**Kick-off: upper and lower limb rehabilitation trainer**

Physiotherapy practices, rehabilitation clinics and care homes want one floor-standing cycle trainer that moves a patient's arms and legs together. The patient sits on a chair or in a wheelchair. Some patients can't move a limb at all, some need help, and some train against resistance. We plan 300 a year.

**Use**
- Driven leg cranks and hand cranks, both directions, to 90 rpm. Continuous torque is at least 18 N m at the legs and 7 N m at the hands, set separately.
- Each pedal carries a 15 kg leg and 400 N of push. Each grip carries a 4 kg arm and 150 N, with all feet staying on the floor.
- Weak legs need calf support, good for 75 N sideways or backwards.
- The feet need a small circle, 165 mm across or less, and a large one of at least 200 mm.
- Hand crank height is around 900 mm, adjustable by at least 80 mm in steps of 30 mm or less. The hands cycle upright or stir in a level plane.
- Patients lean on a handhold with 500 N.
- The touch screen is the 10.4 inch panel computer our software runs on, with a VESA 75 mount. It must turn at least 120 degrees each way for the therapist and survive a 100 N knock at its top.
- A stop button within the patient's reach stops both cranks, even if the software hangs.

**Place**
- It works in a bay 1,100 mm long and passes an 800 mm doorway.
- Wheelchair castors leave 470 mm between them at the patient's end.
- One person wheels it over 10 mm thresholds. Mass is 65 kg at most.
- Dry rooms, 230 V, 450 W, IP20, for assessment to IEC 60601-1.

We cut, bend, weld, machine, coat and assemble in house. Outside suppliers offer castings, forgings, mouldings, extrusions, rubber, textiles, electronics and standard drive parts.

**Design reasoning**

**What the limbs ask of the cranks**

The drive has to lift a limb that gives no help. A 15 kg leg on a 110 mm crank needs 15 × 9.81 × 0.11 = 16.2 N m, and a 4 kg arm on a 114 mm crank needs 4.5 N m. The brief's 18 and 7 N m therefore govern.

A single motor with a belt up to the hands would tie the limbs together. But the hand crank must rise, turn flat and have its own torque, so that belt would need to change length and twist. I use two servo motors and couple them electronically.

Both reduce 32:1, so 3,000 rpm gives 94 rpm at the crank. The leg motor has an 8:1 planetary gearbox and a 24 to 96 tooth belt: 0.76 N m × 32 × 0.85 = 20.7 N m. The arm motor has 16:1 and a 24 to 48 tooth belt: 0.32 × 32 × 0.83 = 8.5 N m. The leg motor with its planetary gearbox is 142 mm long. Laid across the machine it would not fit the 126 mm leg housing, and a wider housing would spread the feet. So it has a right-angle head and lies lengthwise, low down. Both motors slide in slots to tension their belts.

A 400 N push at 110 mm is 44 N m, more than the leg drive's 27 N m peak. A strong patient can override the motor, and I accept that.

**Carrying a foot 185 mm off centre**

The middle of each sole lies 184.5 mm from the mid-plane. At the crank's inner face, 400 N × 117.5 mm = 47 N m bends the 17 mm square of the leg shaft with about 81 MPa across its corners. Even with 44 N m of twist, that is under C45's 305 MPa yield; fatigue at the square's sharp shoulder is to be worked out. The shaft is 25 mm, in two 6005 bearings in a welded hub. The hand shaft is 17 mm. At its 16.2 mm circlip groove, 150 N × 193 mm gives 69 MPa, and the keyway beside it sees slightly more.

The cranks are milled 6061, slit and pinched on to their squares, because the load reverses and a loose square would wear. The leg crank has threads at 75 and 110 mm, for circles of 150 and 220 mm. Each pedal runs on one double-row bearing. Two spaced single-row bearings would push the foot further out. The 6 mm steel carrier sees 400 N × 73 mm on a 70 mm width, 70 MPa.

The calf stay is 6 mm aluminium. 75 N sideways at 213 mm gives 16 N m, or 96 MPa beside its pivot hole. The sole plate runs on under the toes as a counterweight, so that an empty pedal hangs ready for the foot.

**A head that rises and turns over**

The column's foot stands 744 mm ahead of the hand crank, clear of the legs. An upright column would leave all of that as overhang. Leaning it 25 degrees towards the patient brings the post's top to about 350 mm.

The post is a stock 120 × 80 × 4 aluminium tube inside a 140 × 100 × 3 steel one, with the cables inside. Acetal glides, screwed in from outside, take up the scatter of both tubes. The two levels that carry the head lie 395 mm apart. With the head raised, 500 N on a handle acts 300 mm behind the column's axis at the upper level. The lower level then bears 500 × 300 / 395 = 380 N, and the upper one 590 N, since it also takes the 211 N that the load puts across the column.

For the height lock, a friction clamp would have to press with about 3 kN at a friction of 0.15. An index plunger with an 8 mm pin simply drops into one of five holes 25 mm apart. The lean of 500 N and some 16 kg of head, less the 120 N gas spring, leave 475 N on the pin: 9.5 MPa in shear.

The swivel gets the same treatment. 500 N at 107 mm is 53.5 N m. Friction on a 44 mm spigot would need about 16 kN, so a lever drives a steel cone into one of three sockets. The cranks lock upright or flat either way. Stops limit the swivel to 90 degrees each side and the screen to 135, which protects the cables in their bores.

**Making 300 a year**

The frame is laser-cut, bent and sawn S235, welded and powder coated. Its spine is narrow and its rear foot is 420 mm wide, to pass between the castors. The wheel lugs are 15 mm S355, for the shock of a threshold.

The two body covers are large and simple, so they are vacuum formed on one-sided tools, with 3 degrees of draft and generous radii. The wings, head covers and arm covers need lips, recesses and exact openings, so they are injection moulded. Covers near the mains and the servo drives are flame-retardant ABS. Shafts, spindles and hubs are turned. Bearings, gearmotors, belts, gas spring, drives, supply, screen and stop button are bought.

**Power, stopping and cables**

Mains stays in the front housing, on the earthed frame. A medical 24 V, 450 W supply feeds everything else, and only low voltage climbs the column. The stop button has two contacts. One drops the drives' supply and the other their safe-torque-off inputs, without software.

A resistor burns what the patient feeds back: 26² / 3.3 = 205 W. Its heat sink sheds an estimated 130 W continuously, so long hard braking ends when the 90 °C thermostat stops the cranks. There are no holding brakes.

Five cables enter the column through grommets. Four pass the swivel's 28 mm bore, and the screen's passes a 15 mm bore in the pin that its stem turns on.

**Assembly and service**

The frame comes first, then the leg shaft, leg motor and mains parts. The post drops in with its gas spring and the glides are set. The arm unit is built on the bench with its swivel block, and four long bolts hold block and head plate to the post. Screen, covers, cranks, pedals and grips follow. The inlet stays on the frame, so a wing comes off without touching a wire.

**Check against the brief**

- Speed and torque: met by rating when driving, 94 rpm, 20.7 and 8.5 N m, though one-leg training is held to 30 rpm. The motors' heat under their covers is to be tested. Missed for braking without pause: 18 and 7 N m at 90 rpm are 236 W before losses, and the heat sink sheds about 130 W. Resistor and heat sink must be sized for all 236 W and need more room.
- Foot circles: met, 150 and 220 mm.
- Hand height: met, 843 to 933 mm in steps of about 23 mm. Upright cranking: met. Level cranking: met from the middle height up; missed at the two lowest, where the leg crank must be parked. The buyer must say whether arms alone will do there. Room for the patient's knees is to be tested.
- Bay and door: met, 982 mm with the head raised and the grips turning, or 1,082 mm with the front feet moved, 686 mm wide with the cord plugged in.
- Castors: met at the base, 420 mm. The foot shells span 493 mm higher up, so their clearance over tall castors is to be tested. Castors that rolled on beside the base would come into the heels' path, as the shells reach 12 mm past the 470 mm gap on each side. A 530 mm steel bar, welded on just ahead of the rear feet, stops them first; whether the patient then still reaches the pedals is to be tested.
- Mass: to be weighed. I estimate 53 kg, and the pieces could add up to 60.
- Pedal and calf loads: met for static strength, the stresses above being under yields of 235 MPa (carrier) and 240 MPa (stay); backwards, 75 N × 73.5 mm bends the 3 mm calf cuff with 64 MPa, of 130 allowed by yield, beside its two screw holes. Beside its open 75 mm thread the leg crank sees 400 N × 108.5 mm on 14 × 18 mm, 57 MPa, whose fatigue must be calculated before release. The one bearing in each pedal takes 400 N × 84 mm = 34 N m of tilt, and its life is to be tested. Grip load: met for strength. The spindle's 8.5 mm thread relief is tightest, 150 N × 61 mm giving 152 MPa in 42CrMo4, which yields at 750; preload and fatigue there are still open.
- Handhold: met at mid-handle, 250 N × 47 mm on a cross bar's 12 mm neck, tapped M6, giving 74 MPa of S235's 235. Weight on one end loads one post almost alone, to be tested once its M6 screw's preload is set. The load stays ahead of the rear feet.
- Feet on the floor: missed, and the weakest point. I estimate that 172 N forward on the upper grip lifts the rear feet of the empty trainer, and less with the head raised. A level 400 N push on a high pedal comes closer still. Both together make 150 × 1.05 + 400 × 0.405 = 320 N m. Against them stand 172 N × 1 m and the legs' weight on the pedals, at most 30 × 9.81 × 0.37 = 109 N m, so 281 N m in all. The front feet and wheels must move 100 mm forward, adding 53 × 9.81 × 0.1 = 52 N m. That holds either push, but for both the legs' weight, then at most 30 × 9.81 × 0.47 = 138 N m, must make up the rest, which is to be tested. To be worked out are the wheel lugs, whose 9 mm neck under the wings would bear a lever some 2.5 times as long, seats for the feet ahead of the cross channel, and the cord's way round them. A backward pull misses too: 150 × 1.05 = 158 N m on a grip, against 53 × 9.81 × 0.29 = 151 N m, lifts the front feet when no legs rest on the pedals. The rear feet must move back.
- Screen: VESA 75 and 135 degrees each way met; the knock is to be tested.
- Stop button: two channels without software, to be tested with a hung controller. The cranks' run-down without brakes is to be timed. Its reach is to be tested too. On the fixed head it would lie 411 mm beyond the hand crank's axis, behind the screen's stem, so it sits between the handles, 142 mm beyond that axis. The arm motor leaves 31 mm below it, which takes a short switch, 26 mm deep. There it swivels with the cranks, so a patient must try it upright and flat either way.
- Thresholds, IP20 and IEC 60601-1: to be tested. Vents are 5 to 6 mm wide.
- Supply: 16.9 A × 24 V = 406 W of its 450 W. The mains draw is to be measured: below 90% efficiency it passes 450 W, and the drives' limits must come down.

Some positions interfere, and the instructions say so. With the cranks flat at the two lowest heights, the lower grip can hit an empty calf support, so the leg crank is parked clear. Switches on post and swivel must block the leg drive there, and the hand drive until the leg crank is clear; their places and wiring have to be worked out. A screen folded back to 76 degrees and turned aside would reach some 200 mm from its stem, where the grips' guards pass at 169 mm in flat cranking. One tipped 14 degrees forward would hang 13 mm into the way of a handle. So a pin in the stem ends the tilt at 8 and 34 degrees of backward lean, which keeps the screen 30 mm from the grips and 5 mm above the handles. An empty pedal on the large circle may swing over at about 40 rpm, so its calf support comes off for one-leg training. As it may be forgotten, one-leg training is a setting of its own, which the controller holds to 30 rpm. A pedal turned over by hand at the bottom meets the base.

**Steadier feet and a cooler brake first**

The model that follows doesn't yet have the front feet and wheels further forward, the rear feet further back, the larger resistor and heat sink, or the switches on post and swivel. All of them hold up its release.

design.py (build123d, millimetres) builds the pieces and their assembly, and ends with product, the parts list, where each made piece names the folder of its shop programs. Its other words: bodies: what moves as one, the first standing still; joins: how the copies of a body hold; joints: a tree, each at 0 in the pose drawn; after: joints that move first; holds_by: the pair that keeps a setting, or hand, or load; stops: copies that meet at the end of a range; couples: gears, screws, belts and cables; cables: drawn only; order: each copy with the way it comes from, and how far; show: about six seconds of the product at work; comes_out: pulls right out; carries: the load of its use; yearly: how many are made in a year; spec: the ratings, loads, sizes and flows of such a product; drives: what moves each axis; tools: tool points with their payload. Part 1 of 4:

FILE: design.py
"""Upper and lower limb rehabilitation trainer: two servo-driven cranks, a lifting and swivelling head, a touch screen."""
import math
from collections import namedtuple
from functools import cache

from build123d import *


NEAR, FAR = -1, 1  # the user's right and left
SIDES = (NEAR, FAR)
PX, NX, PY, NY, PZ, NZ = (1, 0, 0), (-1, 0, 0), (0, 1, 0), (0, -1, 0), (0, 0, 1), (0, 0, -1)
LOW = (Align.CENTER, Align.CENTER, Align.MIN)
HIGH = (Align.CENTER, Align.CENTER, Align.MAX)
PITCH = {3: 0.5, 4: 0.7, 5: 0.8, 6: 1, 8: 1.25, 10: 1.5, 12: 1.75}  # ISO metric coarse
FINE = {8: 1, 10: 1, 16: 1.5, 20: 1.5, 24: 1, 30: 1}  # ISO metric fine
Hole = namedtuple("Hole", "at along d depth kind")  # kind: drill, ream, tap, fine (tapped with the fine pitch), all through, or blind (tapped)


def sin(a):
    return math.sin(math.radians(a))


def cos(a):
    return math.cos(math.radians(a))


def tan(a):
    return math.tan(math.radians(a))


def polar(r, a, about=(0, 0)):
    return about[0] + r * cos(a), about[1] + r * sin(a)


def belt_centres(small, large, teeth):
    """Distance between two pulleys at which a belt of so many teeth is taut."""
    r1, r2, c = small * BELT_PITCH / math.tau, large * BELT_PITCH / math.tau, teeth * BELT_PITCH / 3
    for _ in range(20):
        a = math.asin((r1 - r2) / c)
        c = (teeth * BELT_PITCH - r1 * (math.pi + 2 * a) - r2 * (math.pi - 2 * a)) / (2 * math.cos(a))
    return c


# Axes
LEG_X, LEG_Z, LEG_TURN = 10, 295, 90  # leg crank, and the way that its near arm points
HAND_X, HEAD_Z, HAND_TURN = -258, 888, -58  # hand crank; the swivel lies at the same height
PEDAL_RADII, GRIP_RADIUS = (75, 110), 114
SOLE_TILT = 31
LEAN, COLUMN_X = 25, 486  # the column's lean, and where its axis meets the floor
LIFT, SWIVEL = 50, 90  # to each side of the position drawn
STEM_X, TILT_Z, SCREEN_LEAN = 75, 1036, 12
SCREEN_TURN, SCREEN_TILT = 135, (-4, 22)  # tilted further, the screen would meet a handle or the grips in flat cranking


def column(u, w):
    """x and z of the point that lies u ahead of the column's axis and w up along it."""
    return COLUMN_X + u * cos(LEAN) - w * sin(LEAN), u * sin(LEAN) + w * cos(LEAN)


def on_column(x, z):
    return polar(math.hypot(x - COLUMN_X, z), math.degrees(math.atan2(z, x - COLUMN_X)) - LEAN)


def column_x(u, z):
    return COLUMN_X - z * tan(LEAN) + u / cos(LEAN)


# Frame
BASE_Z, BASE_T = 20, 8
BASE_TOP = BASE_Z + BASE_T
CHANNEL_X, CHANNEL_Z, CHANNEL_W, CHANNEL_H, CHANNEL_T, CHANNEL_HALF = 381, 16, 132, 40, 4, 325.5
CHANNEL_FLOOR = CHANNEL_Z + CHANNEL_T
CHANNEL_PATH = [(s * (CHANNEL_W - CHANNEL_T) / 2, z) for s, z in ((-1, CHANNEL_H), (-1, CHANNEL_T / 2), (1, CHANNEL_T / 2), (1, CHANNEL_H))]
BASE_HALF = [(-267, 210, 14), (-212, 210, 14), (-155, 70, 25), (31, 70, 8), (45, 56, 8), (248, 56, 8), (266, 72, 8), (CHANNEL_X - CHANNEL_W / 2, 72)]
NOSE_L, NOSE_HALF = 72, 72  # closes the column from below
REAR_FOOT, FRONT_FOOT_Y = (-239, 182), 302
CASTOR_STOP = (-212, -202, -265, 265), 30  # keeps a wheelchair's castors out of the heels' path: plan, height
WING_SCREWS = [(CHANNEL_X + s * 75, 74) for s in SIDES]
END_T, ARCH_T, ARCH_DEPTH, WING_PLAY = 2, 3, 16, 0.6  # each wing slides over a steel arch and an end plate, which carry it
ARCH_POST, ARCH_Z, ARCH_SHOULDER = 40, 104, 6
ARCH_SCREWS = [(CHANNEL_X + s * 36, ARCH_Z) for s in SIDES]
WHEEL_X, WHEEL_Z, WHEEL_D, WHEEL_HUB, WHEEL_W, LUG_Y, LUG_T = 514, 29, 50, 34, 20, 267, 15  # the wheels bear from 2 degrees of tilt on
LUG_OUTLINE = [(420, 6, 2), (478, 6, 30), (WHEEL_X + 11, WHEEL_Z - 11, 10), (WHEEL_X + 11, WHEEL_Z + 11, 9), (WHEEL_X - 8, WHEEL_Z + 11, 6), (487, 15, 30), (450, 15), (440, CHANNEL_Z), (420, CHANNEL_Z)]
TUBE_D, TUBE_W, TUBE_T, TUBE_R, TUBE_FROM, TUBE_TOP = 140, 100, 3, 6, 105, 691  # column tube, a stock hollow section
ENTRY_W, ENTRY_Y, ENTRY_D, BUNDLE_D = 235, 18, 25, 16  # cable entries in the rear wall: along the column, to each side, diameter; what passes each
GUSSET_T = 5
ARCH_Y = TUBE_W / 2 + GUSSET_T + ARCH_POST
GUSSET_OUTLINE = [(334, CHANNEL_FLOOR), (436, CHANNEL_FLOOR), (436, 66, 15), (*column(44, 112), 10), (*column(44, 200), 10), (*column(-58, 250), 10), (*column(-58, 205), 20), (334, 130, 20)]
COLLAR_T, COLLAR = 4, (172, 152, 16)
BEAM_D, BEAM_W, BEAM_T, BEAM_R, BEAM_TOP = 80, 40, 3, 6, 402  # leg beam and tie
GLIDE_LEVELS, GLIDE_Y = {"rear": (450, 765), "front": (370, 700), "side": (370, 700)}, 19  # the head bears on the upper rear and the lower front ones, 395 apart
GLIDE = [(24, 10.5)]  # turned pieces: diameter, and the height at which it ends
GLIDE_PLAY, GLIDE_SLOT = 0.1, (3, 2)  # each glide is screwed in from outside up to this play, and so takes up the scatter of both tubes
CLAMP_W, STOP_U, CLAMP_BLOCK = 580, -30, (76, 44, 12)  # height lock on the far side
PLUNGER_THREAD, PLUNGER_L, PLUNGER_PIN, PLUNGER_STROKE, LIFT_STEP = 16, 21, 8, 8, 25  # its pin drops into a row of holes in the post
COVER_BOSS, COLUMN_POST = (14, 6), 16
SPRING_U, SPRING_Y, SPRING_LOW, SPRING_HIGH = 32, 27.8, 140, 445  # gas spring

# Covers
FORMED_WALL, FORMED_DRAFT = 3, 3
COLUMN_HALF, COLUMN_Y, HOUSING_Y = 76, 75, 63
COVER_Z, COVER_SEAM = (BASE_TOP + 1, TUBE_TOP - 0.5), 0.8
HOUSING_OUTLINE = [(-76, -30, 25), (420, -30, 25), (420, 130, 25), (187, 600, 25), (-173, 373, 70)]
COLUMN_OUTLINE = [(263, -30, 25), (521, -30, 25), (521, (COLUMN_X + COLUMN_HALF / cos(LEAN) - 521) / tan(LEAN), 90), (column_x(COLUMN_HALF, 760), 760, 25), (column_x(-COLUMN_HALF, 760), 760, 25), (column_x(-COLUMN_HALF, 165), 165, 12), (263, 135, 50)]
COLUMN_SCREWS = [(52, 165), (52, 357), (52, 660)]  # across and along the column; the top one is painted over
HOUSING_SCREWS = [(LEG_X - 26, 195), (LEG_X - 26, 388)]  # behind the disc
COVER_WINDOW, WINDOW_R = (294, 452, 112), 12  # under the wing: from, to, top
SHAFT_HOLE, KNOB_HOLE, COVER_SCREW_HOLE = 29, 24, 5
SEAM_STRIP, STRIP_FROM = (24, 2, 310), 58  # laps the seam on top of the leg housing from inside: width, thickness, length
LIP_T, LIP_H, LIP_PLAY = 1.2, 3, 0.15  # the right half of head and arm cover laps into the left
WALL, DRAFT = 2.5, 1  # mouldings
WING_Y, WING_L, WING_WALL, WING_RECESS, WING_RIM = 75.5, 260, 3, 5, 12
WING_END = (284, 483, 21, 128, 38, 36)  # rear, front, bottom, top, upper and lower radius
WING_TAPER = (-5, 8, -5, 16, 14, 0)  # what these gain evenly toward the column
WING_FLARE = (0, 12, 0, 24, 14, 0)  # and in the blend beside it
INLET_AT, INLET_CUT, INLET_FLANGE = (421, 82), (27.5, 47.5), (31, 51.5)  # IEC 60320 C14 module
DISC_D, DISC_Y, DISC_H, DISC_WALL, DISC_HOLE, SPINDLE_HOLE = 292, 65.5, 22.7, 3.2, 24, 29  # the disc covers its crank, so that nothing shears past the pedal
DISC_SCREWS = [(0, -21), (0, 21), (46, 0)]
VENTS, VENT = [(LEG_X + 42, LEG_Z + 152), (LEG_X + 52, LEG_Z + 138)], (100, 6, 35)  # length, width, slope

# Drives
BELT_PITCH, SMALL_TEETH = 5, 24  # HTD 5M
Drive = namedtuple("Drive", "teeth belt_teeth belt_w pulley_y face_y frame depth length shaft pilot screw pcd magnet sockets")
LEG = Drive(teeth=96, belt_teeth=160, belt_w=20, pulley_y=23, face_y=15, frame=60, depth=64, length=172, shaft=14, pilot=50, screw=5, pcd=70, magnet=50, sockets=[(140, -37, z) for z in (-54, -40)])
ARM = Drive(teeth=48, belt_teeth=68, belt_w=15, pulley_y=28, face_y=22, frame=52, depth=54, length=122, shaft=12, pilot=35, screw=4, pcd=56, magnet=-32, sockets=[(122, -4, z) for z in (-20, -36)])
LEG_MOTOR_Z, ARM_MOTOR_Z = 100, 878
LEG_MOTOR_X = LEG_X + math.sqrt(belt_centres(SMALL_TEETH, LEG.teeth, LEG.belt_teeth) ** 2 - (LEG_Z - LEG_MOTOR_Z) ** 2)
ARM_MOTOR_X = HAND_X + math.sqrt(belt_centres(SMALL_TEETH, ARM.teeth, ARM.belt_teeth) ** 2 - (HEAD_Z - ARM_MOTOR_Z) ** 2)
PULLEY_HUB, PULLEY_FLANGE, SOCKET_L = 8, 1.5, 10
KEYS = {12: (4, 2.5, 1.8), 14: (5, 3, 2.3), 17: (5, 3, 2.3), 25: (8, 4, 3.3)}  # DIN 6885: width, depth in shaft and hub
KEY_L, KEY_H = 20, {17: 5, 25: 7}
CIRCLIPS = {17: (16.2, 1, 3.8, 2.3), 25: (23.9, 1.2, 4.4, 3)}  # DIN 471: groove, thickness, lug, back
B6005, B6003, B6001, B3203 = (25, 47, 12, 32), (17, 35, 10, 22.8), (12, 28, 8, 17.1), (17, 40, 17.5, 24.5)  # bore, outside, width, inner ring
LEG_HUB_Y, ARM_HUB_Y = (-57, 21), (-52, 26)
HUB_L = 78
LEG_SEAT, HAND_SEAT = (bearing[1] + 0.01 for bearing in (B6005, B6003))  # H7: the outer rings slide, so that the crankshafts' bearings run without preload
SMALL_SEAT, PEDAL_SEAT = (bearing[1] - 0.02 for bearing in (B6001, B3203))  # N7; here the inner rings slide
LEG_HUB = [(57, HUB_L)], [(LEG_SEAT, B6005[2]), (41, HUB_L - B6005[2]), (LEG_SEAT, HUB_L)]
ARM_HUB = [(45, HUB_L)], [(HAND_SEAT, B6003[2]), (30, HUB_L - B6003[2]), (HAND_SEAT, HUB_L)]
BRACKET_T, BRACKET_R, BRACKET_HALF, BRACKET_SCREW = 5, 6, 50, (36, 43)
BRACKET_PATH = [(55, BRACKET_T / 2), (LEG.face_y + BRACKET_T / 2, BRACKET_T / 2), (LEG.face_y + BRACKET_T / 2, LEG_MOTOR_Z - BASE_TOP + 38)]
COVER_PROPS = [(-41, -20), (41, 20)]  # from the motor's axis: two standoffs keep the left cover off the pulley
SENSOR_L, SENSOR_GAP = 56, 2
Shaft = namedtuple("Shaft", "d crank_y crank_t square screw hub_y key_y pinch")
Pinch = namedtuple("Pinch", "d length x seat clear head slit_to")  # the screw that draws a crank's slit shut on all four faces of the square
SLIT = 2
LEG_SHAFT = Shaft(25, 67, 18, 17, 8, LEG_HUB_Y, LEG.pulley_y + 14, Pinch(8, 25, -17, 9, 9, 14, 20))
HAND_SHAFT = Shaft(17, 146, 12, 12, 6, ARM_HUB_Y, ARM.pulley_y + 12, Pinch(5, 20, -13, 7, 5.5, 9, 17))
JOURNAL, SLIDING = 0.01, -0.02  # on the shaft: k6 in the bearings, g6 under the pulley
LEG_CRANK, HAND_CRANK = (60, 38, 34), (46, 44, 28)  # hub, eye, arm
CRANK_FLUTE = (30, 84, 6, 2)  # from, to, width, depth
CRANK_PCD, HUB_COVER = 32, (92, 46, 64.5)  # hub cover: large and small diameter, where it begins

# Electrics
SUPPLY_Y, SUPPLY, SUPPLY_HOLES = -178, (105, 218, 41), [(x, y) for x in (-25, 25) for y in (-75, 75)]
RESISTOR_Y, RESISTOR_HOLES = 183, [(-18.5, -36), (18.5, 36)]
SINK, SINK_BASE, SINK_LEG, FINS, FIN = (100, 150, 30), 6, 9, 8, (2, 22)  # the braking resistor's heat sink stands on its outer legs, over the air inlets
FIN_PITCH = (SINK[0] - 2 * SINK_LEG + FIN[0]) / (FINS + 1)
SINK_SCREWS = [(s * (SINK[0] - SINK_LEG) / 2, y) for s in SIDES for y in (-60, 60)]
THERMOSTAT_X = 4 * FIN_PITCH
BIMETAL_THERMOSTAT_CAP = 17  # cap's brim
BIMETAL_THERMOSTAT_CAP_H = 4.5  # top of the cap's collar
BIMETAL_THERMOSTAT_BODY = 15  # body diameter
BIMETAL_THERMOSTAT_BODY_H = 11  # top of the body
BIMETAL_THERMOSTAT_TOP = 20  # top of the tabs
BIMETAL_THERMOSTAT_TAB = 6.3  # tab width
BIMETAL_THERMOSTAT_TAB_T = 0.8  # tab thickness
BIMETAL_THERMOSTAT_PITCH = 24  # between the screws
BIMETAL_THERMOSTAT_HOLE = 3.4  # screw hole
BIMETAL_THERMOSTAT_LONG = 32  # length over the bracket
FAN_AT, FAN, FAN_PITCH = (352, 84), (60, 20, 57), 50  # size, thickness, opening
FAN_HOLES = [(s * FAN_PITCH / 2, k * FAN_PITCH / 2) for s in SIDES for k in SIDES]
EARTH_AT = (340, -314)
TRAY_T = 2
TRAY_OUTLINE = [(20, 138, 4), (250, 138, 4), (250, 300, 4), (192, 433, 4), (58, 433, 4), (58, 255, 6), (20, 255, 4)]
TRAY_SCREWS = [(32, 155), (32, 240), (228, LEG_Z)]
SERVO_AT, SERVO, SERVO_EARS = [(100, 212), (190, 212)], (60, 84, 30), 48  # leg, arm
SERVO_SCREWS = [(x, z + s * SERVO_EARS) for x, z in SERVO_AT for s in SIDES]
BOARD_AT, BOARD, BOARD_POST = (128, 367), (120, 120, 1.6), 8
BOARD_HOLES = [(x, y) for x in (-55, 55) for y in (-55, 55)]
EDGE_PLUGS = {"supply": -36, "leg drive": -38, "resistor": -6, "arm drive": 24}  # lying sockets: the supply's along the front edge, the others along the lower one
BOARD_PLUGS = {"bus": (-52, 2), "leg index": (-52, 30), "arm index": (30, 53), "screen": (52, 36), "stop": (52, 18), "thermostat": (52, 5), "fan": (40, 28)}

# Pedals and grips
SPINDLE_SEAT, SPINDLE_FLATS = 28, {20: 17, 28: 24}  # spanner flats by the collar's diameter


def spindle_sizes(d, length, collar_d, collar, relief_d, relief, bore, seat):
    """Turned steps, and the thread's relief (floor, from, width). The seat ends 0.5 short, so that its screw clamps the inner rings."""
    return [(d, length), (collar_d, length + collar - 1), (bore + 4, length + collar), (bore + SLIDING, length + collar + seat - 0.5)], (relief_d, length - relief, relief)


PEDAL_COLLAR, GRIP_COLLAR = 7, 6
PEDAL_SPINDLE = spindle_sizes(20, LEG_SHAFT.crank_t, 28, PEDAL_COLLAR, 17.7, 2.5, B3203[0], B3203[2])
GRIP_SPINDLE = spindle_sizes(10, HAND_SHAFT.crank_t, 20, GRIP_COLLAR, 8.5, 2, B6001[0], SPINDLE_SEAT)
BEARING_SPACER = [(16, SPINDLE_SEAT - 2 * B6001[2])], [(12.2, SPINDLE_SEAT - 2 * B6001[2])]
PEDAL_Y = LEG_SHAFT.crank_y + LEG_SHAFT.crank_t + PEDAL_COLLAR
HUB_LIP, PEDAL_HUB_L = 2, 24.5  # the lip keeps the pedal on its bearing
CARRIER_T, SOLE_DROP = 6, 70
CARRIER_Y = PEDAL_Y - HUB_LIP + PEDAL_HUB_L - CARRIER_T
PEDAL_HUB = [(48, PEDAL_HUB_L)], [(33, HUB_LIP), (PEDAL_SEAT, PEDAL_HUB_L)]
CARRIER_PATH = [(CARRIER_T / 2, 31), (CARRIER_T / 2, -SOLE_DROP - CARRIER_T / 2), (120, -SOLE_DROP - CARRIER_T / 2)]
CARRIER_BEND, CARRIER_REAR, CARRIER_TOE = (-30, 40), -60, 134  # the sole plate runs on under the toes and balances the calf support, so that an empty pedal hangs ready
BALANCE_HOLE = (4, 40)
SHELL_L, SHELL_W, SHELL_H, SHELL_WALL, HEEL_R, HEEL_X, SHELL_Y = 245, 124, 50, 3.5, 46, -110, CARRIER_Y + CARRIER_T + 70
SHELL_SCREWS = [(x, y) for x in (-16, 104) for y in (-28, 28)]
STRAP_T, STRAP_W, RIVET_H, RIVET_APART = 2, 44, 23, 12  # two rivets with washers hold each end of a strap
TAPE_T, LAP_TAIL, RIVET_WASHER = 1, 3, (4.3, 12, 1)
INSTEP_X, INSTEP_LEAN, INSTEP_H, TOE_X, TOE_H = -50, 40, 126, 82, 63
STAY_T, STAY_W, STAY_LEAN, STAY_PIVOT, STAY_L, SHIM_T = 6, (22, 34, 26), 12, (-45, 0), 213, 1
STAY_TAIL, STAY_STEP = 46, 13  # the thumb screw in the stay's tail goes into one of three holes, so many degrees apart
CUFF_W, CUFF_H, CUFF_T, CUFF_BACK, CUFF_FRONT, CUFF_SCREW, CUFF_RIVET, CUFF_PAD = 150, 68, 3, 82, 38, 18, 27, 6
GRIP_Y, GRIP_L = HAND_SHAFT.crank_y + HAND_SHAFT.crank_t + GRIP_COLLAR, 110
CAP_THREAD = (30, 14)  # in the end of the grip
GRIP_CORE = [(42, 3), (33, GRIP_L)], [(SMALL_SEAT, B6001[2]), (24, SPINDLE_SEAT - B6001[2]), (SMALL_SEAT, SPINDLE_SEAT + 1), (CAP_THREAD[0] - FINE[CAP_THREAD[0]], GRIP_L - CAP_THREAD[1]), (CAP_THREAD[0], GRIP_L)]
GUARD_D, GUARD_T, SLEEVE_D, SLEEVE_BORE = 100, 4, 39, 32
GRIP_CAP, CAP_RELIEF = [(CAP_THREAD[0], 12), (56, 22)], (28.4, 10, 2)

# Post and head
POST_D, POST_W, POST_T, POST_R, POST_FROM, POST_TOP = 120, 80, 4, 8, 305, 848  # a stock box section
POST_GROOVE = (22, 808, 700, 4, 1.2)  # ahead of the axis, top, where it ends along the post, width, depth
LIFT_END = LIFT + 1  # the post runs a little past each end hole, so that the plunger always finds it
STOP_SLOT = (2 * LIFT_END + 8, 9)  # the stop screw ends the travel here
POST_PLATE, POST_PLATE_T = (-2, 168, 52), 10
BLOCK_X, BLOCK_L, BLOCK_HALF, BLOCK_TOP, BLOCK_BORE, BLOCK_R = -2, 64, 44, 924, 48, 2  # swivel
BLOCK_Z = POST_TOP + POST_PLATE_T
HEAD_BOLTS = [(x, y) for x in (6, 42) for y in (-32, 32)]
BUSH = [(58, 2), (48.08, 18)], [(44, 18)]  # pressing in closes the bore by 0.06
LEVER_X, LEVER_TURN, LEVER_L, STUD_L, STUD_TIP = 20, -69, 118, 63, (6, 10)
LOCK_R, LOCK_CONE, LOCK_HOLE, LEVER_FREE = 18.9, 60, 5, 720  # the lever's steel cone seats 3 deep in one of three sockets of the spigot, and clears it after so many degrees
TIP_L = (STUD_TIP[1] - STUD_TIP[0]) / 2 / tan(LOCK_CONE / 2)
END_PLATE_X, END_PLATE_T = -24, 8
SPIGOT_L = BLOCK_X + BLOCK_L + 2.2 - END_PLATE_X
SPIGOT = [(44, END_PLATE_T), (58, BLOCK_X - 2 - END_PLATE_X), (43.85, SPIGOT_L)], [(28, SPIGOT_L)]
RING_T, RING_PCD, RING_LUG, STOP_Y = 5, 36, (12, 35), 33.5
STOP_DROP = RING_LUG[0] / 2 + 4.25  # the lug meets the head of an M5 cap screw
HEAD_PLATE_T, HEAD_PLATE_TO, HEAD_PLATE_Y = 4, 178, 50
HEAD_PLATE_PATH = [(s * (HEAD_PLATE_Y - HEAD_PLATE_T / 2), z) for s, z in ((-1, -25), (-1, HEAD_PLATE_T / 2), (1, HEAD_PLATE_T / 2), (1, -25))]
HEAD_Y, HEAD_SCREWS = 62.5, [(74, 907), (164, 907)]
SEAM_X, SEAM_GAP = -8.5, 2
HEAD_OUTLINE = [(-60, 843), (224, 843, 20), (187, 945, 24), (-60, 945)]
STEM_BOSS = 64, 953
ARM_R = 68
ARM_OUTLINE = [(40, 838), (40, 945), (-32, 945, 60), (-85, HEAD_Z + ARM_R, 150), (HAND_X - ARM_R, HEAD_Z + ARM_R, ARM_R - 0.5), (HAND_X - ARM_R, HEAD_Z - ARM_R, ARM_R - 0.5), (-112, HEAD_Z - ARM_R, 150), (-28, 838, 60)]
ARM_T, ARM_Z, ARM_FLANGE, ARM_NOSE, CHEEK_L, RAIL_Z = 3, (843, 938), 36, 32, 74, 908
ARM_LOW, ARM_HIGH = ARM_Z[0] + ARM_T / 2 - HEAD_Z, ARM_Z[1] - ARM_T / 2 - HEAD_Z
ARM_PATH = [(-ARM_FLANGE, ARM_LOW), (ARM.face_y + ARM_T / 2, ARM_LOW), (ARM.face_y + ARM_T / 2, ARM_HIGH), (-ARM_FLANGE, ARM_HIGH)]
HANDLE_X, HANDLE_Y, HANDLE_Z, HANDLE_PITCH, HANDLE = -116, 107, 913, 124, [(28, 156)]  # 30 for the fingers to the cover, 25 to the crank
HANDLE_POSTS = [HANDLE_X - HANDLE_PITCH / 2, HANDLE_X + HANDLE_PITCH / 2]
STOP_X, STOP_TRAVEL = HANDLE_X, 5  # the stop button sits between the handles
HANDLE_LEAD, HANDLE_BORES = 2.5, (6.6, 11, 16.5)  # for the screw, its head and the spacer
HANDLE_SEAT, HANDLE_SINK = 10, 4  # from the handle's axis to the spacer and to the screw head
CROSS_BAR = [(12, WALL), (16, 2 * HEAD_Y - WALL), (12, 2 * HEAD_Y)]
HANDLE_SPACER = [(16, HANDLE_Y - HANDLE_SEAT - HEAD_Y)], [(6.6, HANDLE_Y - HANDLE_SEAT - HEAD_Y)]

# Screen: n runs from the tilt axis to the back, v up the screen
STEM_Z = BLOCK_TOP + HEAD_PLATE_T + 3
STEM_PIN = [(24, HEAD_PLATE_T), (46, STEM_Z - BLOCK_TOP), (33.3, 62)], [(15, 62)]  # its bore passes the plugs of the screen's cable
O_RINGS, TURN_GROOVE, DOWEL_ANGLE = (14, 54), (27, 30.5, 7), 156.3
PIN_GROOVES = [TURN_GROOVE, *[(30, z - 1.5, 3) for z in O_RINGS]]
STEM_L, STEM_FLATS, STEM_FLAT_L = TILT_Z + 14 - STEM_Z, 40, 42
TILT_HOLE, FOLD_PIN, FOLD_R = 10.2, (6, 50), 16  # the pin lies so far below the tilt axis, and ends the tilt both ways
STEM = [(48, STEM_L)], [(33.4, STEM_L)]
FRICTION_D, FRICTION_T = 24, 1.5
SCREEN_W, SCREEN_H, SCREEN_V, SCREEN_N, BACK_H, BEZEL_H = 250, 216, 84, -33, 15, 10  # turned aside, it stays 30 clear of the grips in flat cranking
PANEL, PICTURE = (236, 186, BACK_H + BEZEL_H - 2 * WALL), (212, 159)
BEZEL_SCREWS = [(x, y) for x in (-96, 96) for y in (-98.5, 98.5)]
GATE_X, DRAIN = 12, (14, 8, 0.5)  # a drain notch in each lower rim faces the gate of the other
VESA_V = 66
VESA = [(y, VESA_V + v) for y in (-37.5, 37.5) for v in (-37.5, 37.5)]  # VESA 75
DISC_SPRING_OD = 20  # outside
DISC_SPRING_ID = 10.2  # inside
DISC_SPRING_T = 0.8  # thickness
DISC_SPRING_L0 = 1.35  # height, unloaded
DISC_SPRING_H0 = 0.55  # height of the cone, travel to flat
DISC_SPRING_SET = 0.4
YOKE_T, YOKE_LOW, YOKE_EAR, YOKE_Y = 4, -17, 20, STEM_FLATS / 2 + FRICTION_T
YOKE_PATH = [(s * (YOKE_Y + YOKE_T / 2), n) for s, n in ((-1, YOKE_EAR), (-1, SCREEN_N + YOKE_T / 2), (1, SCREEN_N + YOKE_T / 2), (1, YOKE_EAR))]
BOX_W, BOX_V, BOX_POST = 112, (-20, 119), 70
BOX_H = YOKE_T + BOX_POST + WALL


def from_top(places, t, d, kind="tap", depth=None):
    return [Hole((x, y, t), NZ, d, depth or t, kind) for x, y in places]


def bolt_circle(pcd, count, start=0):
    return [polar(pcd / 2, start + k * 360 / count) for k in range(count)]


def through_beam(places, d):
    return [Hole((x - LEG_X, s * BEAM_W / 2, z - BASE_TOP), (0, -s, 0), d, BEAM_T, "tap") for x, z in places for s in SIDES]


GLIDE_SEATS = [((s * (TUBE_D / 2 - TUBE_T), y, w), (s, 0, 0)) for s, wall in zip(SIDES, ("rear", "front")) for w in GLIDE_LEVELS[wall] for y in (-GLIDE_Y, GLIDE_Y)]
GLIDE_SEATS += [((0, s * (TUBE_W / 2 - TUBE_T), w), (0, s, 0)) for s in SIDES for w in GLIDE_LEVELS["side"]]
BRACKET_SCREWS = [(LEG_MOTOR_X + s * BRACKET_SCREW[0], BRACKET_SCREW[1]) for s in SIDES]
STAY_HOLES = [STAY_PIVOT, *[polar(STAY_TAIL, 270 + STAY_LEAN + k * STAY_STEP, STAY_PIVOT) for k in (0, -1, 1)]]
FAN_SCREWS = [(FAN_AT[0] + x, FAN_AT[1] + z) for x, z in FAN_HOLES]
THERMOSTAT_SCREWS = [(THERMOSTAT_X, s * BIMETAL_THERMOSTAT_PITCH / 2) for s in SIDES]
HUB_COVER_SCREWS = bolt_circle(CRANK_PCD, 2, 90)
HAND = {1: "right", 2: "left"}
ARM_SENSOR = polar(ARM.magnet, HAND_TURN)

# Drilled, reamed and tapped holes of each piece
HOLES = {
    "base plate": from_top([(REAR_FOOT[0], s * REAR_FOOT[1]) for s in SIDES] + BRACKET_SCREWS, BASE_T, 8),
    "cross channel": from_top([(EARTH_AT[0] - CHANNEL_X, EARTH_AT[1])], CHANNEL_T, 4),
    "channel end": from_top(WING_SCREWS + FAN_SCREWS, END_T, 4),
    "heat sink": from_top(RESISTOR_HOLES, SINK[2], 4, depth=SINK_BASE) + from_top(THERMOSTAT_SCREWS, SINK[2], 3, depth=SINK_BASE) + [Hole((x, y, 0), PZ, 4, 9, "blind") for x, y in SINK_SCREWS],
    "motor bracket": [Hole((x, LEG.face_y + BRACKET_T, LEG_MOTOR_Z - BASE_TOP + z), NY, 4, BRACKET_T, "tap") for x, z in COVER_PROPS],
    "wheel lug": from_top([(0, 0)], LUG_T, 8),
    "gusset": from_top([column(SPRING_U, SPRING_LOW)], GUSSET_T, 6) + from_top(ARCH_SCREWS, GUSSET_T, 4),
    "column tube": [Hole(tuple(Vector(p) + Vector(n) * TUBE_T), tuple(-Vector(n)), GLIDE[0][0], TUBE_T, "fine") for p, n in GLIDE_SEATS]
    + [Hole((-TUBE_D / 2, s * ENTRY_Y, ENTRY_W), PX, ENTRY_D, TUBE_T, "drill") for s in SIDES]
    + [Hole((u, s * TUBE_W / 2, w), (0, -s, 0), 5, TUBE_T, "drill") for u, w in COLUMN_SCREWS + [on_column(*ARCH_SCREWS[1])] for s in SIDES]
    + [Hole((u, TUBE_W / 2, w), NY, d, TUBE_T, "drill") for u, w, d in ((0, CLAMP_W, PLUNGER_THREAD + 0.5), (STOP_U, CLAMP_W, 9), (SPRING_U, SPRING_LOW, 6.6))],
    "cover boss": from_top([(0, 0)], COVER_BOSS[1], 4),
    "clamp block": from_top([(0, 0)], CLAMP_BLOCK[2], PLUNGER_THREAD, "fine") + from_top([(STOP_U, 0)], CLAMP_BLOCK[2], 8),
    "leg beam": through_beam(HOUSING_SCREWS, 4) + [Hole((0, s * BEAM_W / 2, LEG_Z + LEG.magnet - BASE_TOP), (0, -s, 0), d, BEAM_T, kind) for s, d, kind in ((NEAR, 8.5, "drill"), (FAR, 8, "fine"))] + through_beam(TRAY_SCREWS[:2], 4)[::2],
    "tie": [Hole((TRAY_SCREWS[2][0] - LEG_X - BEAM_D / 2, -BEAM_W / 2, 0), PY, 4, BEAM_T, "tap")],
    "tray": from_top(SERVO_SCREWS, TRAY_T, 5.4, "ream") + from_top([(BOARD_AT[0] + x, BOARD_AT[1] + z) for x, z in BOARD_HOLES], TRAY_T, 4.2, "ream"),
    "leg crank": from_top([(r, 0) for r in PEDAL_RADII], LEG_SHAFT.crank_t, PEDAL_SPINDLE[0][0][0], "fine") + from_top(DISC_SCREWS, LEG_SHAFT.crank_t, 4, "blind", 8),
    "hand crank": from_top([(GRIP_RADIUS, 0)], HAND_SHAFT.crank_t, GRIP_SPINDLE[0][0][0], "fine") + [Hole((x, y, 0), PZ, 3, 7, "blind") for x, y in HUB_COVER_SCREWS],
    **{name: [Hole((0, 0, rows[-1][1]), NZ, d, depth, "blind")] for name, (rows, _), d, depth in (("pedal spindle", PEDAL_SPINDLE, 8, 15), ("grip spindle", GRIP_SPINDLE, 5, 11))},
    **{f"{HAND[k]} pedal carrier": [Hole((x, 0, z), (0, s, 0), 6, CARRIER_T, "tap") for x, z in STAY_HOLES] + [Hole((x, s * (SHELL_Y - CARRIER_Y + y), -SOLE_DROP), NZ, 4, CARRIER_T, "tap") for x, y in SHELL_SCREWS] for k, s in zip(HAND, SIDES)},
    "calf stay": from_top([(STAY_L + k * CUFF_SCREW, 0) for k in range(-3, 2)], STAY_T, 5),  # three heights for the cuff
    "post": [Hole((SPRING_U, POST_W / 2, SPRING_HIGH), NY, 6.6, POST_T, "drill")] + [Hole((0, POST_W / 2, CLAMP_W + w), NY, PLUNGER_PIN + 0.2, POST_T, "drill") for w in range(-LIFT, LIFT + 1, LIFT_STEP)],
    "post plate": from_top(HEAD_BOLTS, POST_PLATE_T, 6),
    "swivel block": [Hole((x - BLOCK_X, y, BLOCK_TOP - HEAD_Z), NZ, 6.6, BLOCK_TOP - BLOCK_Z, "drill") for x, y in HEAD_BOLTS]
    + [Hole((BLOCK_L, s * STOP_Y, -STOP_DROP), NX, 5, 11, "blind") for s in SIDES] + [Hole((LEVER_X - BLOCK_X, -BLOCK_HALF, 0), PY, 12, BLOCK_HALF - BLOCK_BORE / 2 + 1, "tap")],
    "head plate": [Hole((x, s * HEAD_PLATE_Y, z - BLOCK_TOP), (0, -s, 0), 4, HEAD_PLATE_T, "tap") for x, z in HEAD_SCREWS for s in SIDES] + from_top(HEAD_BOLTS, HEAD_PLATE_T, 6.6, "drill"),
    "spigot": [Hole((x, y, SPIGOT_L), NZ, 4, 9, "blind") for x, y in bolt_circle(RING_PCD, 3, 30)],
    "stop ring": from_top(bolt_circle(RING_PCD, 3, 30), RING_T, 4.5, "drill"),
    "arm channel": [Hole((ARM_SENSOR[0], ARM.face_y + ARM_T, ARM_SENSOR[1]), NY, 8, ARM_T, "fine")],
    "cross bar": [Hole((0, 0, 0), PZ, 6, 15, "blind"), Hole((0, 0, 2 * HEAD_Y), NZ, 6, 15, "blind")],
    "stem pin": [Hole((*polar(TURN_GROOVE[0] / 2, 90 + s * DOWEL_ANGLE), TURN_GROOVE[1] + TURN_GROOVE[2] / 2), (*polar(-1, 90 + s * DOWEL_ANGLE), 0), 4.98, 7, "ream") for s in SIDES],
    "stem": [Hole((0, STEM[0][0][0] / 2, TURN_GROOVE[1] + TURN_GROOVE[2] / 2 + BLOCK_TOP - STEM_Z), NY, 6, 8, "tap")]
    + [Hole((0, STEM_FLATS / 2, TILT_Z - STEM_Z - drop), NY, d, STEM_FLATS, kind) for drop, d, kind in ((0, TILT_HOLE, "drill"), (FOLD_R, FOLD_PIN[0] - 0.02, "ream"))],
    "yoke": [Hole((YOKE_Y + YOKE_T, 0, 0), NX, TILT_HOLE, 2 * (YOKE_Y + YOKE_T), "drill")],
    **{name: [Hole((0, 0, s * (k.crank_y + k.crank_t - 1)), (0, 0, -s), k.screw, 2.5 * k.screw, "blind") for s in SIDES] for name, k in (("leg shaft", LEG_SHAFT), ("hand shaft", HAND_SHAFT))},
}


# ---------------------------------------------------------------- features that many pieces share
def outline(corners):
    """A polygon; a third number rounds that corner."""
    with BuildSketch() as sketch:
        Polygon(*[c[:2] for c in corners], align=None)
        for x, y, *r in corners:
            if r:
                fillet(sketch.vertices().sort_by_distance((x, y, 0))[0], r[0])
    return sketch.sketch


def rounded_box(x0, x1, y0, y1, r):
    return outline([(x0, y0, r), (x1, y0, r), (x1, y1, r), (x0, y1, r)])


def bent(path, t, r):
    """The section of a sheet, t thick, bent along the corners of its middle line with the inside radius r."""
    ways = [(Vector(b) - Vector(a)).normalized() for a, b in zip(path, path[1:])]
    edges = []
    for side in (1, -1):
        edge = []
        for p, a, b in zip(path, ways[:1] + ways, ways + ways[-1:]):
            q = Vector(p) + Vector(-a.Y - b.Y, a.X + b.X) * (side * t / 2 / (1 + a.dot(b)))
            turn = a.cross(b).Z * side
            edge.append((q.X, q.Y) if abs(turn) < 1e-9 else (q.X, q.Y, r if turn > 0 else r + t))
        edges += edge[::side]
    return outline(edges)


def drills(name):
    """What the holes of a piece take away. A blind thread has three pitches of core hole and the drill's point below it."""
    tools = []
    for at, along, d, depth, kind in HOLES[name]:
        if kind == "blind":
            core, deep = (d - PITCH[d]) / 2, depth + 3 * PITCH[d]
            shape = [(d / 2, depth), (core, depth), (core, deep), (0, deep + core / tan(59))]
        else:
            shape = [(d / 2, depth + 0.5), (0, depth + 0.5)]
        with BuildPart() as tool:
            with BuildSketch(Plane.XZ):
                Polygon((0, -0.5), (d / 2, -0.5), *shape, align=None)
            revolve(axis=Axis.Z)
        tools.append(tool.part.moved(Location(Plane(at, z_dir=along))))
    return tools


def plate(sketch, t, holes=None):
    with BuildPart() as part:
        extrude(sketch, t, dir=PZ)
        if holes:
            add(drills(holes), mode=Mode.SUBTRACT)
    return part.part


def steps(rows, lead=0.5, inside=False, start=0):
    """Radius and height of each corner of a turned outside or bore, with a lead-in at both ends."""
    points, z, way = [], start, lead if inside else -lead
    for d, end in rows:
        points += [(d / 2, z), (d / 2, start + end)]
        z = start + end
    (r0, z0), (r1, z1) = points[0], points[-1]
    return [(r0 + way, z0), (r0, z0 + lead), *points[1:-1], (r1, z1 - lead), (r1 + way, z1)]


def turned(outside, inside=None, grooves=(), holes=None, lead=0.5):
    bore = steps(inside, inside=True)[::-1] if inside else [(0, outside[-1][1]), (0, 0)]
    with BuildPart() as part:
        with BuildSketch(Plane.XZ):
            Polygon(*steps(outside, lead), *bore, align=None)
            for floor, z, width in grooves:
                with Locations((floor / 2, z)):
                    Rectangle(20, width, align=Align.MIN, mode=Mode.SUBTRACT)
        revolve(axis=Axis.Z)
        if holes:
            add(drills(holes), mode=Mode.SUBTRACT)
    return part.part


def tub(sketch, height, edge, draft=DRAFT, wall=0, below=0):
    """A drafted body with a rounded top edge; with wall, the room inside it."""
    with BuildPart() as part:
        with BuildSketch(Plane.XY.offset(-below)):
            add(sketch)
            if wall or below:
                offset(amount=below * tan(draft) - wall / cos(draft), kind=Kind.INTERSECTION)
        extrude(amount=height - wall + below, taper=draft)
        fillet(part.faces().sort_by(Axis.Z)[-1].edges(), edge - wall)
    return part.part


def shell(bodies, mirrored=False):
    """A moulding: its outer body less its room."""
    outer, room = bodies
    with BuildPart() as part:
        add(outer)
        add(room, mode=Mode.SUBTRACT)
        if mirrored:
            mirror(about=Plane.XZ, mode=Mode.REPLACE)
    return part.part


def hull(*circles):
    """Two circles (x, radius) on the x axis and the tangents between them."""
    (x0, r0), (x1, r1) = circles
    a = math.degrees(math.acos((r0 - r1) / (x1 - x0)))
    with BuildSketch() as sketch:
        with BuildLine():
            ThreePointArc(polar(r0, a, (x0, 0)), (x0 - r0, 0), polar(r0, -a, (x0, 0)))
            ThreePointArc(polar(r1, a, (x1, 0)), (x1 + r1, 0), polar(r1, -a, (x1, 0)))
            for s in SIDES:
                Line(polar(r0, s * a, (x0, 0)), polar(r1, s * a, (x1, 0)))
        make_face()
    return sketch.sketch


def box_tube(depth, width, wall, r):
    with BuildSketch() as sketch:
        RectangleRounded(depth, width, r)
        RectangleRounded(depth - 2 * wall, width - 2 * wall, r - wall, mode=Mode.SUBTRACT)
    return sketch.sketch


def level(z):
    """The level plane at the height z, in the column's own frame."""
    return Plane((0, 0, z / cos(LEAN)), z_dir=(sin(LEAN), 0, cos(LEAN)))


# ---------------------------------------------------------------- frame: MIG welded, then powder coated
def make_base_plate():
    return plate(outline(BASE_HALF + [(x, -y, *r) for x, y, *r in BASE_HALF[::-1]]), BASE_T, "base plate")


def make_castor_stop():
    return plate(rounded_box(*CASTOR_STOP[0], 3), CASTOR_STOP[1])


def make_cross_channel():
    with BuildPart() as channel:
        with BuildSketch(Plane.XZ):
            add(bent(CHANNEL_PATH, CHANNEL_T, CHANNEL_T))
        extrude(amount=CHANNEL_HALF, both=True)
        with BuildSketch():
            with Locations([(x, SUPPLY_Y + y) for x, y in SUPPLY_HOLES] + [(x, RESISTOR_Y + y) for x, y in SINK_SCREWS]):
                Circle(2.25)
            with Locations([(0, s * FRONT_FOOT_Y) for s in SIDES]):
                Circle(5.5)
            with Locations((0, 0), (0, RESISTOR_Y - 25)):
                with GridLocations(1, 14, 1, 5):
                    SlotOverall(76, 5)  # air inlets
        extrude(amount=CHANNEL_T, mode=Mode.SUBTRACT)
        add(drills("cross channel"), mode=Mode.SUBTRACT)
    return channel.part


def make_channel_end():
    """It backs the end of a wing, and carries the mains inlet on the right and the fan on the left."""
    with BuildSketch() as end:
        add(wing_outline(CHANNEL_HALF + END_T - WING_Y, WING_WALL + WING_PLAY))
        add(rounded_box(CHANNEL_X - CHANNEL_W / 2, CHANNEL_X + CHANNEL_W / 2, CHANNEL_Z, CHANNEL_Z + CHANNEL_H, 2 * CHANNEL_T))
        with Locations(INLET_AT):
            RectangleRounded(*INLET_CUT, 1, mode=Mode.SUBTRACT)
        with Locations(FAN_AT):
            Circle(FAN[2] / 2, mode=Mode.SUBTRACT)
    return plate(end.sketch, END_T, "channel end")


def make_wing_arch():
    """It sits astride the cross channel's flanges and fills the wing's inner end; its cross bar is screwed to two standoffs."""
    z, flanges = ARCH_Y + ARCH_T - WING_Y, CHANNEL_Z + CHANNEL_H
    with BuildSketch() as opening:
        add(wing_outline(z, WING_WALL + WING_PLAY + ARCH_DEPTH))
        with Locations((CHANNEL_X, ARCH_Z)):
            Rectangle(2 * CHANNEL_W, ARCH_DEPTH, mode=Mode.SUBTRACT)
        with Locations((CHANNEL_X, flanges + ARCH_SHOULDER)):
            Rectangle(2 * CHANNEL_W, CHANNEL_H, align=(Align.CENTER, Align.MAX), mode=Mode.SUBTRACT)
            Rectangle(CHANNEL_W - 2 * ARCH_SHOULDER, CHANNEL_H)
        with Locations((CHANNEL_X, flanges)):
            Rectangle(CHANNEL_W + WING_PLAY, CHANNEL_H, align=(Align.CENTER, Align.MAX))
        with Locations(ARCH_SCREWS):
            Circle(2.5)
    with BuildSketch() as wing_arch:
        add(wing_outline(z, WING_WALL + WING_PLAY))
        add(opening.sketch, mode=Mode.SUBTRACT)
    return plate(wing_arch.sketch, ARCH_T)


def make_nose_plate():
    return plate(outline([(0, -NOSE_HALF), (NOSE_L, -NOSE_HALF, 14), (NOSE_L, NOSE_HALF, 14), (0, NOSE_HALF)]), CHANNEL_T)


def make_wheel_lug():
    return plate(outline([(x - WHEEL_X, z - WHEEL_Z, *r) for x, z, *r in LUG_OUTLINE]), LUG_T, "wheel lug")


def make_gusset():
    return plate(outline(GUSSET_OUTLINE), GUSSET_T, "gusset")


def make_column_tube():
    with BuildPart() as tube:
        with BuildSketch(Plane.XY.offset(TUBE_FROM)):
            add(box_tube(TUBE_D, TUBE_W, TUBE_T, TUBE_R))
        extrude(amount=TUBE_TOP + TUBE_D)
        split(bisect_by=level(TUBE_TOP), keep=Keep.BOTTOM)
        add(drills("column tube"), mode=Mode.SUBTRACT)
    return tube.part


def make_collar():
    with BuildSketch() as collar:
        RectangleRounded(*COLLAR)
        RectangleRounded((TUBE_D - 2 * TUBE_T) / cos(LEAN), TUBE_W - 2 * TUBE_T, 4, mode=Mode.SUBTRACT)
    return plate(collar.sketch, COLLAR_T)


def make_wiper():
    with BuildSketch() as wiper:
        RectangleRounded(162, 124, 12)
        RectangleRounded(POST_D / cos(LEAN) + 0.4, POST_W - 0.4, POST_R - 1, mode=Mode.SUBTRACT)  # it lies against the post
        with Locations((SPRING_U / cos(LEAN), POST_W / 2)):
            RectangleRounded(16, 9, 2, mode=Mode.SUBTRACT)  # lets the gas spring's screw pass
    return plate(wiper.sketch, 2)


def make_cover_boss():
    with BuildSketch() as boss:
        Circle(COVER_BOSS[0] / 2)
    return plate(boss.sketch, COVER_BOSS[1], "cover boss")


def make_clamp_block():
    length, width, t = CLAMP_BLOCK
    with BuildSketch() as block:
        with Locations((STOP_U / 2, 0)):
            Rectangle(length, width)
    return plate(block.sketch, t, "clamp block")


def make_leg_beam():
    with BuildPart() as beam:
        extrude(box_tube(BEAM_D, BEAM_W, BEAM_T, BEAM_R), BEAM_TOP - BASE_TOP)
        with BuildSketch(Plane.XZ):
            with Locations((0, LEG_Z - BASE_TOP)):
                Circle(LEG_HUB[0][0][0] / 2 + 0.1)
        extrude(amount=BEAM_W, both=True, mode=Mode.SUBTRACT)
        add(drills("leg beam"), mode=Mode.SUBTRACT)
    return beam.part


TIE_L, TIE_W = column_x(-TUBE_D / 2, LEG_Z) - LEG_X - BEAM_D / 2, 40


def make_tie():
    with BuildPart() as tie:
        with BuildSketch(Plane.YZ):
            add(box_tube(BEAM_W, TIE_W, BEAM_T, BEAM_R))
        extrude(amount=TIE_L + TIE_W)
        split(bisect_by=Plane((TIE_L, 0, 0), z_dir=(cos(LEAN), 0, sin(LEAN))), keep=Keep.BOTTOM)
        add(drills("tie"), mode=Mode.SUBTRACT)
    return tie.part


def make_leg_hub():
    return turned(*LEG_HUB)


def make_glide():
    with BuildPart() as glide:
        add(turned(GLIDE))
        with Locations((0, 0, GLIDE[0][1])):
            Box(2 * GLIDE[0][0], *GLIDE_SLOT, align=HIGH, mode=Mode.SUBTRACT)  # for the driver
    return glide.part


def sink_section():
    """Corners of the extruded section: the base on top, a leg at each side, fins between."""
    width, _, height = SINK
    root, inner = height - SINK_BASE, width / 2 - SINK_LEG
    fins = [((k - (FINS - 1) / 2) * FIN_PITCH + s * FIN[0] / 2, z) for k in range(FINS) for s, z in ((-1, root), (-1, root - FIN[1]), (1, root - FIN[1]), (1, root))]
    return [(-width / 2, 0), (-inner, 0), (-inner, root), *fins, (inner, root), (inner, 0), (width / 2, 0), (width / 2, height), (-width / 2, height)]


def make_heat_sink():
    with BuildPart() as sink:
        with BuildSketch(Plane.XZ):
            Polygon(*sink_section(), align=None)
        extrude(amount=SINK[1] / 2, both=True)
        add(drills("heat sink"), mode=Mode.SUBTRACT)
    return sink.part


def make_motor_bracket():
    with BuildPart() as bracket:
        with BuildSketch(Plane.YZ):
            add(bent(BRACKET_PATH, BRACKET_T, BRACKET_R))
        extrude(amount=BRACKET_HALF, both=True)
        fillet(bracket.edges().filter_by(Axis.Y).group_by(Axis.Z)[-1], 12)
        with BuildSketch(Plane.XZ.offset(-LEG.face_y)):
            with Locations((0, LEG_MOTOR_Z - BASE_TOP)):
                Circle(LEG.pilot / 2 + 0.15)
                with PolarLocations(LEG.pcd / 2, 4, 45):
                    Circle(2.75)
        extrude(amount=-BRACKET_T, mode=Mode.SUBTRACT)
        with BuildSketch():
            with Locations([(x - LEG_MOTOR_X, y) for x, y in BRACKET_SCREWS]):
                SlotOverall(17, 9)  # the motor slides to tension the belt
        extrude(amount=BRACKET_T, mode=Mode.SUBTRACT)
        add(drills("motor bracket"), mode=Mode.SUBTRACT)
    return bracket.part


def make_tray():
    with BuildSketch() as tray:
        add(outline(TRAY_OUTLINE))
        with Locations(TRAY_SCREWS):
            Circle(2.25, mode=Mode.SUBTRACT)
    return plate(tray.sketch, TRAY_T, "tray")


def make_controller_board():
    with BuildSketch() as board:
        Rectangle(*BOARD[:2])
        with Locations(BOARD_HOLES):
            Circle(1.6, mode=Mode.SUBTRACT)
    return plate(board.sketch, BOARD[2])


# ---------------------------------------------------------------- covers of the body
@cache
def body_skin(wall):
    """Column and leg housing as one body; it runs on past both open ends and below the seam."""
    with BuildPart() as skin:
        add(tub(outline(COLUMN_OUTLINE), COLUMN_Y, 14, FORMED_DRAFT, wall, below=13))
        add(tub(outline(HOUSING_OUTLINE), HOUSING_Y, 12, FORMED_DRAFT, wall, below=13))
    return skin.part


def body_cover(side):
    x0, x1, top = COVER_WINDOW
    with BuildPart() as cover:
        add(body_skin(0))
        add(body_skin(FORMED_WALL), mode=Mode.SUBTRACT)
        with Locations((0, COVER_Z[0], COVER_SEAM / 2)):
            Box(1400, COVER_Z[1] - COVER_Z[0], 100, align=(Align.CENTER, Align.MIN, Align.MIN), mode=Mode.INTERSECT)
        with BuildSketch():
            add(rounded_box(x0, x1, 0, top, WINDOW_R))
            with Locations((LEG_X, LEG_Z)):
                Circle(SHAFT_HOLE / 2)
            with Locations(HOUSING_SCREWS + [column(*p) for p in COLUMN_SCREWS]):
                Circle(COVER_SCREW_HOLE / 2)
            with Locations(VENTS):
                SlotOverall(*VENT)
            if side == FAR:
                with Locations(column(0, CLAMP_W)):
                    Circle(KNOB_HOLE / 2)
        extrude(amount=100, mode=Mode.SUBTRACT)
        if side == FAR:
            mirror(about=Plane.XZ, mode=Mode.REPLACE)
    return cover.part


def make_right_body_cover():
    return body_cover(NEAR)


def make_left_body_cover():
    return body_cover(FAR)


def strip_section():
    """A shallow roof that lies against the drafted walls of both covers."""
    half, t = SEAM_STRIP[0] / 2, SEAM_STRIP[1]
    drop = half * tan(FORMED_DRAFT)
    return [(0, 0), (-half, -drop), (-half, -drop - t), (0, -t), (half, -drop - t), (half, -drop)]


def make_seam_strip():
    return plate(outline(strip_section()), SEAM_STRIP[2])


def wing_outline(z, inset):
    """The wing's outline, z from the column, so much inside its skin."""
    rest, blend = 1 - z / WING_L, math.exp(-z / 45)
    x0, x1, y0, y1, upper, lower = (end + taper * rest + flare * blend for end, taper, flare in zip(WING_END, WING_TAPER, WING_FLARE))
    x0, x1, y0, y1, upper, lower = x0 + inset, x1 - inset, y0 + inset, y1 - inset, upper - inset, lower - inset
    return outline([(x0, y0, lower), (x1, y0, lower), (x1, y1, upper), (x0, y1, upper)])


def wing_section(z, inset):
    return wing_outline(z, inset).face().moved(Location((0, 0, z)))

@cache
def wing_bodies(side):
    floor = WING_L - WING_RECESS
    with BuildPart() as outer:
        loft([wing_section(WING_L * k / 10, 0) for k in range(11)])
        fillet(outer.faces().sort_by(Axis.Z)[-1].edges(), 4)
        loft([wing_section(WING_L, WING_RIM), wing_section(floor, WING_RIM + 1.5)], mode=Mode.SUBTRACT)
    with BuildPart() as room:
        loft([wing_section(-1 + (WING_L - WING_WALL + 1) * k / 10, WING_WALL) for k in range(11)])
        loft([wing_section(WING_L, WING_RIM - WING_WALL), wing_section(floor - WING_WALL, WING_RIM - WING_WALL + 2)], mode=Mode.SUBTRACT)
        with BuildSketch(Plane.XY.offset(floor - WING_WALL)):  # the wing slides over the cross channel
            with Locations((CHANNEL_X, -20)):
                Rectangle(CHANNEL_W + 2, 120)
        extrude(amount=-floor + WING_WALL - 1, taper=-DRAFT)
        with BuildSketch(Plane.XY.offset(floor - WING_WALL - 1)):
            with Locations(WING_SCREWS):
                Circle(2.25)
            if side == NEAR:
                with Locations(INLET_AT):
                    RectangleRounded(INLET_FLANGE[0] + 1.5, INLET_FLANGE[1] + 1.5, 2.5)  # the inlet and its wires stay on the frame
            else:
                with Locations(FAN_AT):
                    with GridLocations(FAN_PITCH / 6, 1, 7, 1):
                        SlotOverall(FAN_PITCH + 6, 5, rotation=90)  # air outlets; the outer ones clear the tips of the fan's screws
        extrude(amount=WING_WALL + 1)
    return outer.part, room.part


def make_right_wing():
    return shell(wing_bodies(NEAR))


def make_left_wing():
    return shell(wing_bodies(FAR), mirrored=True)


def disc_skin(wall):
    with BuildPart() as skin:
        with BuildSketch(Plane.XZ):
            rim = DISC_D / 2 - wall / cos(20)
            add(outline([(0, -6), (rim + 6 * tan(20), -6), (rim - (DISC_H - wall) * tan(20), DISC_H - wall, 6 - wall), (0, DISC_H - wall)]))
        revolve(axis=Axis.Z)
    return skin.part


def make_crank_disc():
    with BuildPart() as disc:
        add(disc_skin(0))
        add(disc_skin(DISC_WALL), mode=Mode.SUBTRACT)
        split(bisect_by=Plane.XY)
        with BuildSketch():
            Circle(DISC_HOLE / 2)
            with Locations([(r, 0) for r in PEDAL_RADII]):
                Circle(SPINDLE_HOLE / 2)
            with Locations(DISC_SCREWS):
                Circle(2.25)
        extrude(amount=DISC_H, mode=Mode.SUBTRACT)
    return disc.part


# ---------------------------------------------------------------- crankshafts, cranks, pedals and grips
def shaft_grooves(shaft):
    """Circlip grooves beside the two bearings: floor, from, width."""
    floor, t = CIRCLIPS[shaft.d][:2]
    return [(floor, shaft.hub_y[0] - t - 0.1, t + 0.1), (floor, shaft.hub_y[1], t + 0.1)]


def crankshaft(shaft, holes):
    half, (key, depth, _) = shaft.crank_y + shaft.crank_t - 1, KEYS[shaft.d]
    with BuildPart() as part:
        Cylinder((shaft.d + SLIDING) / 2, 2 * half)
        chamfer(part.edges().filter_by(GeomType.CIRCLE), 0.5)
        with BuildSketch(Plane.XY.offset(shaft.hub_y[0])):
            Circle((shaft.d + JOURNAL) / 2)
        extrude(amount=HUB_L)
        for floor, z, width in shaft_grooves(shaft):
            with BuildSketch(Plane.XY.offset(z)):
                Circle(shaft.d)
                Circle(floor / 2, mode=Mode.SUBTRACT)
            extrude(amount=width, mode=Mode.SUBTRACT)
        for s in SIDES:
            with BuildSketch(Plane.XY.offset(s * shaft.crank_y)):
                Circle(shaft.d)
                RectangleRounded(shaft.square - 0.04, shaft.square - 0.04, 1, rotation=45, mode=Mode.SUBTRACT)
            extrude(amount=s * shaft.crank_t, mode=Mode.SUBTRACT)
        with BuildSketch(Plane.YZ.offset(shaft.d / 2)):
            with Locations((0, shaft.key_y)):
                SlotOverall(KEY_L, key, rotation=90)
        extrude(amount=-depth, mode=Mode.SUBTRACT)
        add(drills(holes), mode=Mode.SUBTRACT)
    return part.part


def make_leg_shaft():
    return crankshaft(LEG_SHAFT, "leg shaft")


def make_hand_shaft():
    return crankshaft(HAND_SHAFT, "hand shaft")


def crank_outline(sizes, radius):
    hub, eye, arm = sizes
    with BuildSketch() as sketch:
        Circle(hub / 2)
        with Locations((radius, 0)):
            Circle(eye / 2)
        Rectangle(radius, arm, align=(Align.MIN, Align.CENTER))
        fillet([v for v in sketch.vertices() if abs(abs(v.Y) - arm / 2) < 0.01], 20)
    return sketch.sketch


def crank(shaft, sizes, radius, holes, flute=None):
    with BuildPart() as part:
        extrude(crank_outline(sizes, radius), shaft.crank_t)
        chamfer(part.faces().sort_by(Axis.Z)[-1].edges(), 1)
        Box(shaft.square, shaft.square, shaft.crank_t, rotation=(0, 0, 45), align=LOW, mode=Mode.SUBTRACT)
        pinch = shaft.pinch
        with Locations((pinch.slit_to, 0, 0)):
            Box(sizes[0], SLIT, shaft.crank_t, align=(Align.MAX, Align.CENTER, Align.MIN), mode=Mode.SUBTRACT)
        for d, start, way in ((pinch.d, 0, -1), (pinch.clear, 0, 1), (pinch.head, pinch.seat, 1)):
            with BuildSketch(Plane((pinch.x, start, shaft.crank_t / 2), z_dir=PY)):
                Circle(d / 2)
            extrude(amount=way * sizes[0] / 2, mode=Mode.SUBTRACT)
        if flute:
            with BuildSketch(Plane.XY.offset(shaft.crank_t)):
                with Locations(((flute[0] + flute[1]) / 2, 0)):
                    SlotCenterToCenter(flute[1] - flute[0], flute[2])
            extrude(amount=-flute[3], mode=Mode.SUBTRACT)
        add(drills(holes), mode=Mode.SUBTRACT)
    return part.part


def make_leg_crank():
    return crank(LEG_SHAFT, LEG_CRANK, PEDAL_RADII[1], "leg crank")


def make_hand_crank():
    return crank(HAND_SHAFT, HAND_CRANK, GRIP_RADIUS, "hand crank", CRANK_FLUTE)


def hub_cover_bodies():
    large, small, height = HUB_COVER[0] / 2, HUB_COVER[1] / 2, HAND_SHAFT.crank_y - HUB_COVER[2]
    with BuildPart() as outer:
        with BuildSketch(Plane.XZ):
            add(outline([(0, 0), (large, 0), (large - 1, 14, 14), (small + 3, 32, 20), (small, height, 3), (0, height)]))
        revolve(axis=Axis.Z)
    with BuildPart() as room:
        with BuildSketch(Plane.XZ):
            add(outline([(0, -1), (large - WALL, -1), (large - 1 - WALL, 12.8, 11.5), (small + 3 - WALL, 30.8, 22.5), (small - WALL, height - WALL, 1), (0, height - WALL)]))
        revolve(axis=Axis.Z)
        Cylinder(HAND_SHAFT.d / 2 + 0.5, height, align=LOW)
        with BuildSketch(Plane.XY.offset(height - WALL - 1)):
            with Locations(HUB_COVER_SCREWS):
                Circle(1.7)
        extrude(amount=WALL + 1)
    return outer.part, room.part


def make_hub_cover():
    return shell(hub_cover_bodies())


def spindle(rows, relief, holes):
    with BuildPart() as part:
        add(turned(rows, grooves=[relief], holes=holes))
        with Locations([(0, s * (SPINDLE_FLATS[rows[1][0]] / 2 + 5), rows[0][1]) for s in SIDES]):
            Box(rows[1][0], 10, rows[2][1] - rows[0][1], align=LOW, mode=Mode.SUBTRACT)  # spanner flats
    return part.part
